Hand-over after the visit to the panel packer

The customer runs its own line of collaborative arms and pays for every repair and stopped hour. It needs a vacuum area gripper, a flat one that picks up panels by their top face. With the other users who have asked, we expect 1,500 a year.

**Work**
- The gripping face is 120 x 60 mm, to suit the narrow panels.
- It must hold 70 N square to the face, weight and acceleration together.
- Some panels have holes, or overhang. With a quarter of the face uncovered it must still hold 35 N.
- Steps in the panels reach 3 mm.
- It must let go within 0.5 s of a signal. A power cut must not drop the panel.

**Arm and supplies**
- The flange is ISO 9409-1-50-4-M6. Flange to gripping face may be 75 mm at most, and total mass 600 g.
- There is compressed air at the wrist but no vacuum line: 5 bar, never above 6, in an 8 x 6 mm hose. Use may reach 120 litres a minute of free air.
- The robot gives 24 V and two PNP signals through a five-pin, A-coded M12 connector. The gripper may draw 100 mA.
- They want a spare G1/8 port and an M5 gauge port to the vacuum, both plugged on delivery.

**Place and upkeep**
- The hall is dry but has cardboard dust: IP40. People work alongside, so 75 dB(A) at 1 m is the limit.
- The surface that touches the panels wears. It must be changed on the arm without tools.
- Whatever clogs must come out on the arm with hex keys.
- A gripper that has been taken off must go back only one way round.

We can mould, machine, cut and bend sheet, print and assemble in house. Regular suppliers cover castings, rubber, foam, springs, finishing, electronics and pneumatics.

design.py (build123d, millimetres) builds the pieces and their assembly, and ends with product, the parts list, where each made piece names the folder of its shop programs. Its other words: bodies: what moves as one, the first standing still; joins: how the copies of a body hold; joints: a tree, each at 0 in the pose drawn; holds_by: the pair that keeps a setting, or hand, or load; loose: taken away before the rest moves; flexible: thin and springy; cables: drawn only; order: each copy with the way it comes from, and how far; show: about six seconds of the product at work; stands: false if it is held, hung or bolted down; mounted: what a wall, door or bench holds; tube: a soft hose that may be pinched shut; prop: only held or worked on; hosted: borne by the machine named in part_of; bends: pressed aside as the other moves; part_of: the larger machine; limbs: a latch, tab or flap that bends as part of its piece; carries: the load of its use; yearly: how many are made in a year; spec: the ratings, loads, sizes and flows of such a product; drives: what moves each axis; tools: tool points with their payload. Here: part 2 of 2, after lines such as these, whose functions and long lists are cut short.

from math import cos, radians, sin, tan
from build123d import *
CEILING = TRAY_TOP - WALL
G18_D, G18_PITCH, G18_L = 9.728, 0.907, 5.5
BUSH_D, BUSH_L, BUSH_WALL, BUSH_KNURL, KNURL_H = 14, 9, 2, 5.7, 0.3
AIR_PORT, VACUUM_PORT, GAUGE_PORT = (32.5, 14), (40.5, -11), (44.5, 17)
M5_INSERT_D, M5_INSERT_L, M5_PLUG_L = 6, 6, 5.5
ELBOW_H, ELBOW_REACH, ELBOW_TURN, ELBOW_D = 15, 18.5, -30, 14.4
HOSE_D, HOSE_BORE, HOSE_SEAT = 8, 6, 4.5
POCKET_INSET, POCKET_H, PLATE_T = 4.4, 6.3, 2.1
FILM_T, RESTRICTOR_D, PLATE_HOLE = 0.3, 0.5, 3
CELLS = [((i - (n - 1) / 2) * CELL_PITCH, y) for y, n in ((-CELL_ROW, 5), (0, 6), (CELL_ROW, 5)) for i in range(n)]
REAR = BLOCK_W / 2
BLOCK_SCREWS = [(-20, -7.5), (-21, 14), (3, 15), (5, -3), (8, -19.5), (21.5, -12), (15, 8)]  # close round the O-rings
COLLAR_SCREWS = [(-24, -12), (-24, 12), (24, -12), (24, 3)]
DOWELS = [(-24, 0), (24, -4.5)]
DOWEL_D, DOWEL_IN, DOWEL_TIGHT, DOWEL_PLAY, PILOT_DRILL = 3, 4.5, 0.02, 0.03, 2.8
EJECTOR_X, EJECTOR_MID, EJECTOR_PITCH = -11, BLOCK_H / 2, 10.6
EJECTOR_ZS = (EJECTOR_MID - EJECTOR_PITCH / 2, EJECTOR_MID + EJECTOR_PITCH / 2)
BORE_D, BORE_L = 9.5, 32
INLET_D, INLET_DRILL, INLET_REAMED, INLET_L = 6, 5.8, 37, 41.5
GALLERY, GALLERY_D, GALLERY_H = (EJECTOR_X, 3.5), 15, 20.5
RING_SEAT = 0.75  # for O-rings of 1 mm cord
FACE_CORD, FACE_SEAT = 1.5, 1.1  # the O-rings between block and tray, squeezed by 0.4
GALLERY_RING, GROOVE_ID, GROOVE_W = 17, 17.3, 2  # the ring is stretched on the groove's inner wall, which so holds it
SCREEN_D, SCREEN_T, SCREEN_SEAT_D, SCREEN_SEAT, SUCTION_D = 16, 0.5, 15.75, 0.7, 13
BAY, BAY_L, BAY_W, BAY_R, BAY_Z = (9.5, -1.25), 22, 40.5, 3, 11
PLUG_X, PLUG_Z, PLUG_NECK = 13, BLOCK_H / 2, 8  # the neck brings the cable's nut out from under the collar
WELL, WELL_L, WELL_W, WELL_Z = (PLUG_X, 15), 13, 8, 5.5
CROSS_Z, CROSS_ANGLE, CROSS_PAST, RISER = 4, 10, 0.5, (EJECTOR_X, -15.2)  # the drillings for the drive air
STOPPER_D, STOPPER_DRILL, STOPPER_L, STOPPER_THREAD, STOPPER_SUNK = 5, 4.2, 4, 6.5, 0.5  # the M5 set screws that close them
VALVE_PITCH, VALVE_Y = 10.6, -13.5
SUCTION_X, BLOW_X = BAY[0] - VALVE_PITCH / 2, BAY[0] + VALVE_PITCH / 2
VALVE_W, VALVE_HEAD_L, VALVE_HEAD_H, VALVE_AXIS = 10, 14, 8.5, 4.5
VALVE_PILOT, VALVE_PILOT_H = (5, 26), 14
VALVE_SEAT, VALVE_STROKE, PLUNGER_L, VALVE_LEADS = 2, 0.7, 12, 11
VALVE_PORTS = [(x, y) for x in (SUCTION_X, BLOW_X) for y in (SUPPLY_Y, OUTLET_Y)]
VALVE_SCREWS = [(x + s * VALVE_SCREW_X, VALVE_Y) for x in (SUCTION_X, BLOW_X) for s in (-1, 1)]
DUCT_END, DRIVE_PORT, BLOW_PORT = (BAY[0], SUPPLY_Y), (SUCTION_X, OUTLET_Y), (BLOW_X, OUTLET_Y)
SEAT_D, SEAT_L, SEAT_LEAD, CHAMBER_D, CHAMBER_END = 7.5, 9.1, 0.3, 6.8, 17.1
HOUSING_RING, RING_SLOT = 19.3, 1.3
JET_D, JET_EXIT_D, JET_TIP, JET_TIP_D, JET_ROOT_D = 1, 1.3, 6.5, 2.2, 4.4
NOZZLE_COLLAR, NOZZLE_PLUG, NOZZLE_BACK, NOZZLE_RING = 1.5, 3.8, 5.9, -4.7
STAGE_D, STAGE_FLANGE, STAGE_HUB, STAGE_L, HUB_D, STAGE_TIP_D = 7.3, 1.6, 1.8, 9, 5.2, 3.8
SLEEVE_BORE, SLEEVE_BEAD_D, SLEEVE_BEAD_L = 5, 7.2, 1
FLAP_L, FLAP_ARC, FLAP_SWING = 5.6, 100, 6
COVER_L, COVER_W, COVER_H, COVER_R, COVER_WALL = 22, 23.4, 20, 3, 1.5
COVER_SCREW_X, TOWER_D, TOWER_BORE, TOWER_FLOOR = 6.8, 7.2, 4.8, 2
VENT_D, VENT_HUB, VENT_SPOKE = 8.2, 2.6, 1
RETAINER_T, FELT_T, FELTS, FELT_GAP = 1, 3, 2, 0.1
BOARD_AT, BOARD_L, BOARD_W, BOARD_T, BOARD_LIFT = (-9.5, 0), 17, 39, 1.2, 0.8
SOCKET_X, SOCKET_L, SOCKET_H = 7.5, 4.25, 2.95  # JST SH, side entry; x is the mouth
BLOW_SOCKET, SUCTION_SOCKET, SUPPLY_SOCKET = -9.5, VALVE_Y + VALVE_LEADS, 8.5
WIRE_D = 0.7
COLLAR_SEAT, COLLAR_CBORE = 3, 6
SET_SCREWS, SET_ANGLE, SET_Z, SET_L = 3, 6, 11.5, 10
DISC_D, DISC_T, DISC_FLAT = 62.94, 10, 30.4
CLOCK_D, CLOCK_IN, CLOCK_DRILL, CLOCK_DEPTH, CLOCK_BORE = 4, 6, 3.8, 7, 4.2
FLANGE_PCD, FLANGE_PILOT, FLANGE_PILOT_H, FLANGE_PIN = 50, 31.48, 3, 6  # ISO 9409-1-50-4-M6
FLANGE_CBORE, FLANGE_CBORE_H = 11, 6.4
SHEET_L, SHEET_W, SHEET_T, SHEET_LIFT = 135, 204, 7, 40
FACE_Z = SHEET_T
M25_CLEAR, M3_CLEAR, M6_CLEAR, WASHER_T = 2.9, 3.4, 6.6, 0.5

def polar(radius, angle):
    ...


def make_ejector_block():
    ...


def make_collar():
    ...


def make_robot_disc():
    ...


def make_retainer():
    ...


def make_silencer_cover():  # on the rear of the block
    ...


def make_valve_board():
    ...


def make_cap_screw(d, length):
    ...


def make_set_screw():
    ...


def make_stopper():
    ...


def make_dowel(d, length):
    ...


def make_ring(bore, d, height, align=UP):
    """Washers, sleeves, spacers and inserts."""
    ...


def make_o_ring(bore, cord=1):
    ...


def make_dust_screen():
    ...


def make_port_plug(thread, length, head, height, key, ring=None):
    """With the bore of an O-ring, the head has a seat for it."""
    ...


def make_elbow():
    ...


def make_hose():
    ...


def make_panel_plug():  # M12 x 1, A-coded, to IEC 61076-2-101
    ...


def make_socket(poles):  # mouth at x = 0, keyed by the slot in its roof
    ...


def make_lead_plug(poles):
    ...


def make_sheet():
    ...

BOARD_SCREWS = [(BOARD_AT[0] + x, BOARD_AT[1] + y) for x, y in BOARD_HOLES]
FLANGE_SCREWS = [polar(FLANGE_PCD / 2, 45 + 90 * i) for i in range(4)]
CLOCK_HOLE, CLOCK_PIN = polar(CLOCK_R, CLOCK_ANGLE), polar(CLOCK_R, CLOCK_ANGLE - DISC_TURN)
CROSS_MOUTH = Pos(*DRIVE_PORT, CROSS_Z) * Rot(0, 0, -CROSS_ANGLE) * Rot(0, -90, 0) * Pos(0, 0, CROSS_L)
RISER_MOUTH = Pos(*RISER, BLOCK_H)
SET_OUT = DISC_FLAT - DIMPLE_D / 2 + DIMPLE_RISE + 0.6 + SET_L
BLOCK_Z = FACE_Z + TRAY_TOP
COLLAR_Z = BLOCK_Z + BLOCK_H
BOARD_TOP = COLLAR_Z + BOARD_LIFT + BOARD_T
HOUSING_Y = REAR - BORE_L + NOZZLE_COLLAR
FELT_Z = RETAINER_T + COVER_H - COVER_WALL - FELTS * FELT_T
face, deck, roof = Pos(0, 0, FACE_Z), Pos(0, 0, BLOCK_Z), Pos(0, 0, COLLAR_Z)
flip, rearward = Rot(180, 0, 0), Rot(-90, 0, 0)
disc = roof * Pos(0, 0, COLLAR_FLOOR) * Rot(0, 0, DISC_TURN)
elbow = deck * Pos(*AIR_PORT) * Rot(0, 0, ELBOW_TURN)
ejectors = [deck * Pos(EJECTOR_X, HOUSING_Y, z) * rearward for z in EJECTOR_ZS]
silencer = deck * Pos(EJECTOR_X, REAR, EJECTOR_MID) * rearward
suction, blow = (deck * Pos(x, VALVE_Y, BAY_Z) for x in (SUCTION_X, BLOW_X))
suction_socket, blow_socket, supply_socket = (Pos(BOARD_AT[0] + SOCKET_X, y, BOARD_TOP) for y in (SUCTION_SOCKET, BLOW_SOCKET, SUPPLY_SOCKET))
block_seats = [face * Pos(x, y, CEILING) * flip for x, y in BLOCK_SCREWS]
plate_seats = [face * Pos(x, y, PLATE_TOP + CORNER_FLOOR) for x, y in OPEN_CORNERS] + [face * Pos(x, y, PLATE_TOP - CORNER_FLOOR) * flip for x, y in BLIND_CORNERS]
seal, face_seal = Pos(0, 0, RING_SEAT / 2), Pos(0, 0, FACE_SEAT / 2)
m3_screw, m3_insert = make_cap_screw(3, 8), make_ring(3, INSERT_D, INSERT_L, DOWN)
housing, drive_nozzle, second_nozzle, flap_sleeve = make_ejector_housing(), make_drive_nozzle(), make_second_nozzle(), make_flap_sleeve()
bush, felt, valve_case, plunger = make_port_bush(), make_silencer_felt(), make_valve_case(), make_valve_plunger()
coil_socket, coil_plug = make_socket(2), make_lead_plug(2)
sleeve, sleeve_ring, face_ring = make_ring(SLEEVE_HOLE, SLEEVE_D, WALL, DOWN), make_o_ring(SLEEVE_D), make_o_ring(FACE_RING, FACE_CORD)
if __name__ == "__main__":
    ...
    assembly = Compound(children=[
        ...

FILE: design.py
        *[seat * Pos(0, 0, WASHER_T) * m3_screw for seat in block_seats + plate_seats],  # Screw M3
        *[roof * Pos(x, y, COLLAR_SEAT) * m3_screw for x, y in COLLAR_SCREWS],  # Screw M3
        elbow * make_elbow(),  # Elbow-1
        elbow * Pos(0, 0, ELBOW_H) * make_hose(),  # Hose-1
        deck * Pos(*VACUUM_PORT) * make_port_plug(G18_D, G18_L, 14, 3, 5, 10),  # Vacuum port plug-1
        deck * Pos(*GAUGE_PORT, WASHER_T) * make_port_plug(5, M5_PLUG_L, 8, 2, 2.5),  # Gauge port plug-1
        *[deck * Pos(x, y) * seal * make_o_ring(10) for x, y in (AIR_PORT, VACUUM_PORT)],  # Port O-ring
        deck * Pos(*GAUGE_PORT) * make_ring(5, 8, WASHER_T),  # Gauge port washer-1
        face * Pos(*GALLERY, CEILING + SCREEN_SEAT - SCREEN_T) * make_dust_screen(),  # Dust screen-1
        deck * Pos(*GALLERY) * face_seal * make_o_ring(GALLERY_RING, FACE_CORD),  # Gallery O-ring-1
        deck * Pos(*BLOW_PORT) * face_seal * face_ring,  # Blow-off O-ring-1
        deck * Pos(*DUCT_END) * face_seal * face_ring,  # Supply O-ring-1
        deck * make_ejector_block(),  # Ejector block-1
        *[deck * place * make_stopper() for place in (CROSS_MOUTH * Pos(0, 0, -2 * STOPPER_SUNK), RISER_MOUTH)],  # Stopper screw
        *[place * housing for place in ejectors],  # Ejector housing
        *[place * drive_nozzle for place in ejectors],  # Drive nozzle
        *[place * Pos(0, 0, SEAT_L - STAGE_FLANGE) * second_nozzle for place in ejectors],  # Second nozzle
        *[place * Pos(0, 0, SEAT_L) * flap_sleeve for place in ejectors],  # Flap sleeve
        *[place * Pos(0, 0, NOZZLE_RING + RING_SLOT / 2) * make_o_ring(INLET_D - 2 * RING_SEAT) for place in ejectors],  # Nozzle O-ring
        *[place * Pos(0, 0, HOUSING_RING + RING_SLOT / 2) * make_o_ring(BORE_D - 2 * RING_SEAT) for place in ejectors],  # Housing O-ring
        silencer * make_retainer(),  # Retainer-1
        *[silencer * Pos(0, 0, FELT_Z + i * FELT_T) * felt for i in range(FELTS)],  # Silencer felt
        silencer * Pos(0, 0, RETAINER_T) * make_silencer_cover(),  # Silencer cover-1
        *[silencer * Pos(side * COVER_SCREW_X, 0, RETAINER_T + TOWER_FLOOR) * make_cap_screw(2.5, 8) for side in (-1, 1)],  # Cover screw
        suction * valve_case,  # Suction valve-1
        suction * Pos(0, VALVE_SEAT + VALVE_STROKE, VALVE_AXIS) * rearward * plunger,  # Suction plunger-1
        blow * valve_case,  # Blow-off valve-1
        blow * Pos(0, VALVE_SEAT, VALVE_AXIS) * rearward * plunger,  # Blow-off plunger-1
        *[deck * Pos(x, y, BAY_Z - RING_SEAT) * seal * make_o_ring(2.5) for x, y in VALVE_PORTS],  # Valve O-ring
        *[deck * Pos(x, y, BAY_Z + VALVE_HEAD_H) * make_cap_screw(2, 12) for x, y in VALVE_SCREWS],  # Valve screw
        deck * Pos(PLUG_X, REAR, PLUG_Z) * rearward * make_panel_plug(),  # M12 plug-1
        *[roof * Pos(x, y) * make_ring(2.2, 4.5, BOARD_LIFT) for x, y in BOARD_SCREWS],  # Board spacer
        roof * Pos(*BOARD_AT, BOARD_LIFT) * make_valve_board(),  # Valve board-1
        *[Pos(x, y, BOARD_TOP) * make_cap_screw(2, 6) for x, y in BOARD_SCREWS],  # Board screw
        supply_socket * make_socket(4),  # Supply socket-1
        supply_socket * make_lead_plug(4),  # Supply lead plug-1
        *[place * coil_socket for place in (suction_socket, blow_socket)],  # Coil socket
        *[place * coil_plug for place in (suction_socket, blow_socket)],  # Coil lead plug
        *[roof * Pos(x, y, -DOWEL_IN) * make_dowel(DOWEL_D, 10) for x, y in DOWELS],  # Collar dowel
        roof * make_collar(),  # Collar-1
        *[roof * place * Pos(0, 0, SET_Z) * Rot(0, 90, 0) * make_set_screw() for place in PolarLocations(SET_OUT, SET_SCREWS, SET_ANGLE)],  # Set screw
        disc * make_robot_disc(),  # Robot disc-1
        disc * Pos(*CLOCK_PIN, CLOCK_IN) * flip * make_dowel(CLOCK_D, 10),  # Clocking dowel-1
        disc * Pos(FLANGE_PCD / 2, 0, DISC_T - 7) * make_dowel(FLANGE_PIN, 12),  # Flange dowel-1
        *[disc * Pos(x, y, FLANGE_CBORE_H) * flip * make_cap_screw(6, 10) for x, y in FLANGE_SCREWS],  # Flange screw
        face * make_sheet(),  # Sheet-1
    ])


def copies(piece, first, last=None):
    """The names of a run of copies: 1 to first, or first to last."""
    return [f"{piece}-{i}" for i in (range(first, last + 1) if last else range(1, first + 1))]


def made(folder, material, finish):
    return {"folder": folder, "material": material, "finish": finish}


def thread(d, pitch, start, end, male=True):
    return [{"male": male, "d": d, "pitch": pitch, "from": [0, 0, start], "to": [0, 0, end]}]


def o_ring(size):
    return {"bought": f"ORING {size}", "material": "rubber NBR", "finish": "black rubber"}


def captive_washer(size):
    return {"bought": f"captive steel washer {size} x {WASHER_T}", "material": "stainless steel 304", "finish": "stainless steel"}


def cap_screw(size):
    return {"bought": f"ISO4762 {size}"}


def put(names, way=None, travel=30):
    return {"put": names, **({"from": way, "travel": travel} if way else {})}


ABOVE, BELOW, BEHIND, FRONT, RIGHT = [0, 0, 1], [0, 0, -1], [0, 1, 0], [0, -1, 0], [1, 0, 0]


def ejector_steps(n):
    return {"group": f"ejector {n}", "steps": [
        {"group": f"second stage {n}", "steps": [put([f"Second nozzle-{n}"]), put([f"Flap sleeve-{n}"], BEHIND, 12)]},
        put([f"Ejector housing-{n}"]),
        put([f"@second stage {n}"], FRONT, 20),
        put([f"Drive nozzle-{n}"], FRONT, 12),
        put([f"Nozzle O-ring-{n}"], FRONT, 6),
        put([f"Housing O-ring-{n}"], BEHIND, 25)]}


def washer_screws(washers, first, way):
    """Each screw, counted from first, takes its captive washer, and the two go in together."""
    return [step for n, washer in enumerate(washers, first) for step in (
        {"group": f"screw {n}", "steps": [put([f"Screw M3-{n}"]), put([washer], [-v for v in way], 10)]},
        put([f"@screw {n}"], way, 30))]


def flap(n, side):
    root = STAGE_HUB + 0.2
    return {"name": f"flap {n}{'a' if side > 0 else 'b'}", "of": f"Flap sleeve-{n}", "box": [[min(side, 4 * side), -4, root], [max(side, 4 * side), 4, STAGE_HUB + FLAP_L + 0.5]],
            "at": [EJECTOR_X + side * SLEEVE_BORE / 2, HOUSING_Y + SEAT_L + root, BLOCK_Z + EJECTOR_ZS[n - 1]], "axis": [0, 0, side], "range": [0, FLAP_SWING]}


FLAPS = [flap(n, side) for n in (1, 2) for side in (1, -1)]
LEAD_X, LEAD_Z, COIL_TOP = BOARD_AT[0] + SOCKET_X + 2, BOARD_TOP + SOCKET_H / 2, BLOCK_Z + BAY_Z + VALVE_PILOT_H


def lead(colour, *route):
    return {"d": WIRE_D, "finish": f"{colour} plastic", "through": [["gripper", list(at), list(way)] for at, way in route]}


def supply_lead(colour, pole, angle):
    y, lane, (dx, dz) = SUPPLY_SOCKET + pole - 1.5, PLUG_X + 1.5 - pole, polar(2.5, angle)
    return lead(colour, ((LEAD_X, y, LEAD_Z), RIGHT), ((lane, WELL[1] - 2, LEAD_Z), BEHIND), ((lane, WELL[1] + 1, COLLAR_Z), BELOW),
                ((PLUG_X + dx, WELL[1] + 1 + dz / 4, BLOCK_Z + PLUG_Z + dz + 3.5), BELOW), ((PLUG_X + dx, REAR - 5, BLOCK_Z + PLUG_Z + dz), BEHIND))


def coil_lead(colour, socket_y, valve_x, side):
    return lead(colour, ((LEAD_X, socket_y + side / 2, LEAD_Z), RIGHT), ((valve_x + 1, SUCTION_SOCKET + side / 2, COIL_TOP), BELOW))


SUCTION_VALVE = "2/2 pilot-operated poppet valve, 10 mm, normally open, 2.2 mm bore, 3 to 7 bar, 0.5 mm solenoid pilot 24 V 0.6 W"
BLOW_VALVE = "2/2 pilot-operated poppet valve, 10 mm, normally closed, 2.2 mm bore, 3 to 7 bar, 0.5 mm solenoid pilot 24 V 0.6 W"
AIR_IN = [AIR_PORT[0] + polar(10, ELBOW_TURN)[0], AIR_PORT[1] + polar(10, ELBOW_TURN)[1], BLOCK_Z + ELBOW_H]
EXHAUST = [EJECTOR_X, REAR + RETAINER_T + COVER_H - COVER_WALL / 2, BLOCK_Z + EJECTOR_ZS[0] + (VENT_D + VENT_HUB) / 4]
IN_CELL = [*CELLS[7], FACE_Z + POCKET_H / 2]

product = {
    "name": "Vacuum area gripper 120 x 60",
    "yearly": 1500,
    "part_of": "collaborative robot arm",
    "stands": False,
    "mounted": ["Robot disc-1", *copies("Flange screw", 4)],
    "pieces": {
        "Tray": made("tray", "ABS", "#eeeef2 plastic"),
        "Duct lid": made("duct_lid", "ABS", "#eeeef2 plastic"),
        "Port bush": made("port_bush", "brass C360", "brass") | {"threads": thread(G18_D, G18_PITCH, 0, -BUSH_L, False)},
        "Suction plate": made("suction_plate", "ABS", "#eeeef2 plastic"),
        "Restrictor film": made("restrictor_film", "PET", "light grey plastic"),
        "Foam pad": made("foam_pad", "foam", "black foam"),  # soft EPDM foam, 10 kPa when squeezed by a quarter and 14 when flush; drawn at its free height, into the sheet
        "Ejector block": made("ejector_block", "aluminium 6061-T6", "#101114 anodised"),
        "Collar": made("collar", "aluminium 6061-T6", "#1e2027 anodised"),
        "Robot disc": made("robot_disc", "aluminium 6061-T6", "aluminium"),
        "Ejector housing": made("ejector_housing", "acetal (POM)", "blue plastic"),
        "Drive nozzle": made("drive_nozzle", "brass C360", "brass"),
        "Second nozzle": made("second_nozzle", "acetal (POM)", "white plastic"),
        "Flap sleeve": made("flap_sleeve", "silicone", "red rubber"),
        "Retainer": made("retainer", "stainless steel 304", "stainless steel"),
        "Silencer felt": made("silencer_felt", "felt", "grey felt"),
        "Silencer cover": made("silencer_cover", "ABS", "#4a4c5a plastic"),
        "Valve board": made("valve_board", "FR4", "green plastic"),
        "Suction valve": {"bought": SUCTION_VALVE, "finish": "black plastic", "grams": 10},
        "Suction plunger": {"bought": SUCTION_VALVE, "finish": "stainless steel", "grams": 1},
        "Blow-off valve": {"bought": BLOW_VALVE, "finish": "black plastic", "grams": 10},
        "Blow-off plunger": {"bought": BLOW_VALVE, "finish": "stainless steel", "grams": 1},
        "M12 plug": {"bought": "M12 panel plug, 5 pins, A-coded, long housing, solder cups, 60 V 4 A", "material": "brass", "finish": "nickel", "grams": 15, "threads": thread(12, 1, 0, -5)},
        "Supply socket": {"bought": "JST SM04B-SRSS-TB socket, 50 V 1 A", "material": "PA6", "finish": "ivory plastic", "grams": 0.1},
        "Supply lead plug": {"bought": "JST SHR-04V-S plug", "material": "PA6", "finish": "white plastic", "grams": 0.1},
        "Coil socket": {"bought": "JST SM02B-SRSS-TB socket, 50 V 1 A", "material": "PA6", "finish": "ivory plastic", "grams": 0.1},
        "Coil lead plug": {"bought": "JST SHR-02V-S plug", "material": "PA6", "finish": "white plastic", "grams": 0.1},
        # The elbow's body swivels all round on its stem, and has a collet and a release ring; they are drawn as one piece
        "Elbow": {"bought": "swivel push-in elbow G1/8 for 8 mm hose", "material": "brass", "finish": "nickel", "grams": 30, "threads": thread(G18_D, G18_PITCH, 0, -G18_L)},
        "Hose": {"bought": "polyurethane hose 8 x 6, 10 bar", "material": "TPU", "finish": "#e4e4e8 plastic", "tube": HOSE_D},  # it runs on along the arm to the air supply; only its first length is drawn
        "Vacuum port plug": {"bought": "blanking plug G1/8", "material": "brass", "finish": "nickel", "threads": thread(G18_D, G18_PITCH, 0, -G18_L)},
        "Gauge port plug": {"bought": "blanking plug M5", "material": "brass", "finish": "nickel", "threads": thread(5, 0.8, 0, -M5_PLUG_L)},
        # The inserts are drawn at the size of their holes; their knurls stand 0.3 proud of that and melt in
        "Insert M3": {"bought": "INSERT M3x5"},
        "Insert M5": {"bought": "INSERT M5x6"},
        "Dust screen": {"bought": "stainless mesh filter disc 16 x 0.5", "material": "stainless steel 304", "finish": "stainless steel", "flexible": True},  # woven of 0.1 mm mesh, drawn coarse
        "Plate seal": {"bought": "endless EPDM foam cord 2", "material": "foam", "finish": "black foam"},
        "Port O-ring": o_ring("10x1"),
        "Bush O-ring": o_ring("11.5x1"),
        "Gallery O-ring": o_ring("17x1.5"),
        "Blow-off O-ring": o_ring("4x1.5"),
        "Nozzle O-ring": o_ring("4.5x1"),
        "Housing O-ring": o_ring("8x1"),
        "Valve O-ring": o_ring("2.5x1"),
        "Supply O-ring": o_ring("4x1.5"),
        "Sleeve O-ring": o_ring("4.5x1"),
        "Screw sleeve": {"bought": "knurled compression limiter 3.2 x 4.5 x 2.5", "material": "brass", "finish": "brass"},  # 0 to 0.05 shorter than its wall; the knurl is drawn smooth
        "Block washer": captive_washer("3 x 7"),
        "Plate washer": captive_washer("3 x 5.8"),
        "Gauge port washer": {"bought": f"polyamide sealing washer 5 x 8 x {WASHER_T}, captive", "material": "PA6", "finish": "white plastic"},
        "Board spacer": {"bought": "polyamide spacer 2.2 x 4.5 x 0.8", "material": "PA6", "finish": "white plastic"},
        "Screw M3": cap_screw("M3x8"),  # 0.6 N m, or 1000 N, metal to metal through washer and sleeve; the ABS bears only the seals and the load
        "Cover screw": cap_screw("M2.5x8"),
        "Valve screw": cap_screw("M2x12"),
        "Board screw": cap_screw("M2x6"),
        "Flange screw": cap_screw("M6x10 with locking patch") | {"hosted": True},
        "Stopper screw": {"bought": "ISO4026 M5x4 with thread sealant", "material": "steel", "finish": "blackened steel"},
        "Set screw": {"bought": "ISO4027 M5x10 cone point set screw with locking patch", "material": "steel", "finish": "blackened steel", "threads": thread(5, 0.8, 0, 1.9 - SET_L)},
        "Clocking dowel": {"bought": "ISO2338 4x10"},
        "Collar dowel": {"bought": "ISO2338 3x10"},
        "Flange dowel": {"bought": "ISO2338 6x12"},
        "Sheet": {"bought": "acrylic sheet 135 x 204 x 7", "material": "acrylic", "finish": "clear", "prop": True},
    },
    "bodies": {"gripper": ["Tray-1"], "suction plunger": ["Suction plunger-1"], "blow-off plunger": ["Blow-off plunger-1"], "workpiece": ["Sheet-1"]},
    "joins": [
        ["Duct lid-1", "Tray-1", "weld"],  # by ultrasound; the lid's ridge is drawn unmelted, in the tray
        # The inserts are set with heat and the bushes by ultrasound, so that the ABS fills their knurls and retaining grooves; it is drawn as moulded
        # A bush's groove so holds the air's 80 N at 1.4 MPa, and its knurls the elbow's 3 N m at 7 MPa
        *[[name, "Suction plate-1", "press"] for name in copies("Insert M3", 2) + copies("Screw sleeve", 10, 11)],
        *[[name, "Tray-1", "press"] for name in copies("Insert M3", 3, 7) + copies("Port bush", 2) + ["Insert M5-1"] + copies("Screw sleeve", 9)],
        ["Restrictor film-1", "Suction plate-1", "glue"],
        ["Foam pad-1", "Restrictor film-1", "glue"],
        ["Hose-1", "Elbow-1", "clamp"],  # pushed in: the elbow's collet grips it and its release ring frees it
        ["Dust screen-1", "Tray-1", "press"],  # its cut wire ends bite into the seat, and the air presses it there; it comes out with only the plate off
        *[[name, "Silencer cover-1", "press"] for name in copies("Silencer felt", FELTS)],  # cut a little over its room; the exhaust presses it on the grilles
        *[[f"Drive nozzle-{n}", f"Ejector housing-{n}", "press"] for n in (1, 2)],
        # The sleeve is stretched over the hub and its flats, and its bead is squeezed in the housing's bore
        *[[f"Flap sleeve-{n}", f"{other}-{n}", "press"] for n in (1, 2) for other in ("Second nozzle", "Ejector housing")],
        *[[name, "Ejector block-1", "press"] for name in copies("Collar dowel", 2)],
        *[[name, "Robot disc-1", "press"] for name in ("Clocking dowel-1", "Flange dowel-1")],
        *[[name, "Valve board-1", "solder"] for name in ["Supply socket-1", *copies("Coil socket", 2)]],
        # The lead plugs are pushed in and pulled out by hand, and held by their friction locks
        ["Supply lead plug-1", "Supply socket-1", "press"],
        *[[f"Coil lead plug-{n}", f"Coil socket-{n}", "press"] for n in (1, 2)],
    ],
    "joints": [
        {"name": "suction valve", "type": "slide", "on": "gripper", "moves": "suction plunger", "at": [SUCTION_X, VALVE_Y + 8, BLOCK_Z + BAY_Z + VALVE_AXIS], "axis": FRONT, "range": [0, VALVE_STROKE]},
        {"name": "blow-off valve", "type": "slide", "on": "gripper", "moves": "blow-off plunger", "at": [BLOW_X, VALVE_Y + 8, BLOCK_Z + BAY_Z + VALVE_AXIS], "axis": BEHIND, "range": [0, VALVE_STROKE]},
        # The gripper has no such slide: the arm lifts it off the sheet, which only the vacuum holds
        {"name": "workpiece", "type": "slide", "on": "gripper", "moves": "workpiece", "at": [0, 0, FACE_Z], "axis": BELOW, "range": [0, SHEET_LIFT], "loose": True, "holds_by": "load"},
    ],
    "bends": [["Foam pad-1", "Sheet-1"]],  # the sheet squeezes the foam as it comes up to the rim
    "limbs": FLAPS,  # the flaps curl inward along their length, rather than turn about their roots
    # At 5 bar the pilot air pushes a plunger with 6 N, against 1.9 N on its seat; the solenoid itself holds only 0.1 N on the pilot's seat
    "drives": [
        {"joint": "suction valve", "by": ["Suction valve-1", "Suction plunger-1"], "rated": 3, "peak": 5, "speed": 70},
        {"joint": "blow-off valve", "by": ["Blow-off valve-1", "Blow-off plunger-1"], "rated": 3, "peak": 5, "speed": 70},
    ],
    "tools": [{"on": "Suction plate-1", "at": [0, 0, FACE_Z], "payload_kg": 7}],
    # The greatest load, square to the face, weight and acceleration together: the 16 cells pull 145 N at 80 kPa, of which 35 keep the foam squeezed by a quarter
    "carries": [{"on": ["Suction plate-1"], "newtons": 70}],
    # Supply: 24 V, 0.05 A from the robot, by the M12 plug (1: 24 V, 2: suction off, 3: 0 V, 4: blow-off, 5: not used) and four leads to J1, behind a 0.5 A fuse.
    # Suction valve, 25 mA: switched by Q1, red and black leads to J2. It is open without power, so a stop keeps the load while the air stays on.
    # Blow-off valve, 25 mA: switched by Q2, red and black leads to J3.
    "cables": [
        *[supply_lead(colour, pole, angle) for pole, (colour, angle) in enumerate((("brown", -45), ("white", -135), ("blue", 135), ("black", 45)))],
        *[coil_lead(colour, y, x, side) for y, x in ((SUCTION_SOCKET, SUCTION_X), (BLOW_SOCKET, BLOW_X)) for colour, side in (("red", 1), ("black", -1))],
    ],
    "order": [
        put(["Tray-1"]),
        *[{"group": f"bush {n}", "steps": [put([f"Port bush-{n}"]), put([f"Bush O-ring-{n}"], BELOW, 6)]} for n in (1, 2)],
        *[put([f"@bush {n}"], ABOVE, 15) for n in (1, 2)],
        put(["Insert M5-1"] + copies("Insert M3", 5, 7) + copies("Screw sleeve", 7), ABOVE, 15),
        put(copies("Insert M3", 3, 4) + copies("Screw sleeve", 8, 9) + ["Duct lid-1"], BELOW, 20),
        put(copies("Sleeve O-ring", 7), ABOVE, 10),
        put(copies("Sleeve O-ring", 8, 9), BELOW, 10),
        put(copies("Port O-ring", 2) + ["Gauge port washer-1"], ABOVE, 10),
        put(["Vacuum port plug-1", "Gauge port plug-1"], ABOVE, 15),
        put(["Elbow-1"], ABOVE, 20),
        put(["Dust screen-1"], BELOW, 20),
        ejector_steps(1),
        ejector_steps(2),
        {"group": "board", "steps": [put(["Valve board-1"]), put(["Supply socket-1", *copies("Coil socket", 2)], ABOVE, 10)]},
        {"group": "silencer", "steps": [put(["Silencer cover-1"]), *[put([name], FRONT, 25) for name in copies("Silencer felt", FELTS)[::-1]]]},
        {"group": "block", "steps": [
            put(["Ejector block-1"]),
            put(copies("Collar dowel", 2) + ["Stopper screw-2"], ABOVE, 15),
            put(["Stopper screw-1"], [*polar(-1, -CROSS_ANGLE), 0], 15),
            put(["M12 plug-1"], BEHIND, 15),
            put(["@ejector 1"], BEHIND, 45),
            put(["@ejector 2"], BEHIND, 45),
            put(["Retainer-1"], BEHIND, 20),
            put(["@silencer"], BEHIND, 20),
            put(copies("Cover screw", 2), BEHIND, 20),
            put(copies("Valve O-ring", 4), ABOVE, 20),
            put(["Suction valve-1", "Suction plunger-1"], ABOVE, 20),
            put(["Blow-off valve-1", "Blow-off plunger-1"], ABOVE, 20),
            put(copies("Valve screw", 4), ABOVE, 20),
            put(copies("Board spacer", 2), ABOVE, 10),
            put(["@board"], ABOVE, 15),
            put(copies("Board screw", 2), ABOVE, 15),
            put(["Supply lead plug-1", *copies("Coil lead plug", 2)], RIGHT, 8),
            put(["Gallery O-ring-1", "Blow-off O-ring-1", "Supply O-ring-1"], BELOW, 10)]},
        put(["@block"], ABOVE, 40),
        *washer_screws(copies("Block washer", len(BLOCK_SCREWS)), 1, BELOW),
        {"group": "plate", "steps": [
            put(["Suction plate-1"]),
            put(copies("Insert M3", 2) + copies("Screw sleeve", 10, 11) + ["Plate seal-1"], ABOVE, 15),
            put(copies("Sleeve O-ring", 10, 11), ABOVE, 10),
            put(["Restrictor film-1"], BELOW, 15),
            put(["Foam pad-1"], BELOW, 15)]},
        put(["@plate"], BELOW, 20),
        *washer_screws(copies("Plate washer", 2), 8, ABOVE),
        *washer_screws(copies("Plate washer", 3, 4), 10, BELOW),
        put(["Collar-1"], ABOVE, 25),
        put(copies("Screw M3", 12, 15), ABOVE, 25),
        {"group": "robot side", "steps": [put(["Robot disc-1"]), put(["Flange dowel-1"], ABOVE, 15), put(["Clocking dowel-1", *copies("Flange screw", 4)], BELOW, 20)]},
        put(["@robot side"], ABOVE, 20),
        *[put([f"Set screw-{i + 1}"], [*polar(1, SET_ANGLE + 360 / SET_SCREWS * i), 0], 15) for i in range(SET_SCREWS)],
        put(["Hose-1"], [*polar(1, ELBOW_TURN), 0], 20),
        put(["Sheet-1"], BELOW, 20),
    ],
    "show": [
        {"move": {"suction valve": VALVE_STROKE, "blow-off valve": VALVE_STROKE}, "seconds": 0.5},
        {"move": {"workpiece": SHEET_LIFT}, "seconds": 1.5},
        {"move": {"blow-off valve": 0}, "seconds": 0.5},
        {"move": {"suction valve": 0, **{f["name"]: FLAP_SWING for f in FLAPS}}, "seconds": 0.7},
        {"move": {"workpiece": 0}, "seconds": 1.8},
        {"move": {f["name"]: 0 for f in FLAPS}, "seconds": 1},
    ],
    "spec": {
        "grams": 510,  # 310 for the gripper with ejectors and foam, and an estimated 200 for collar, disc and their screws
        "volts": 24,
        "watts": 1.2,
        "ip": 40,
        "mates": [["Robot disc-1", "PCD 50"], ["Port bush-1", "G1/8"], ["Port bush-2", "G1/8"], ["Insert M5-1", "M5"]],
        "flows": [
            {"of": "air", "bar": 6, "in": AIR_IN, "out": EXHAUST, "open": {"suction valve": 0}, "shut": {"suction valve": VALVE_STROKE}, "bore": JET_D},
            # The blow-off: the throttle lets 33 Nl/min pass, which raise the chamber by 2 kPa at most
            {"of": "air", "bar": 6, "in": AIR_IN, "out": IN_CELL, "open": {"suction valve": VALVE_STROKE, "blow-off valve": VALVE_STROKE},
             "shut": {"suction valve": VALVE_STROKE, "blow-off valve": 0}, "bore": RESTRICTOR_D},
            # The suction flow: its 0.8 bar lie below the atmosphere's pressure
            {"of": "air", "bar": 0.8, "in": IN_CELL, "out": EXHAUST, "bore": RESTRICTOR_D},
        ],
    },
}
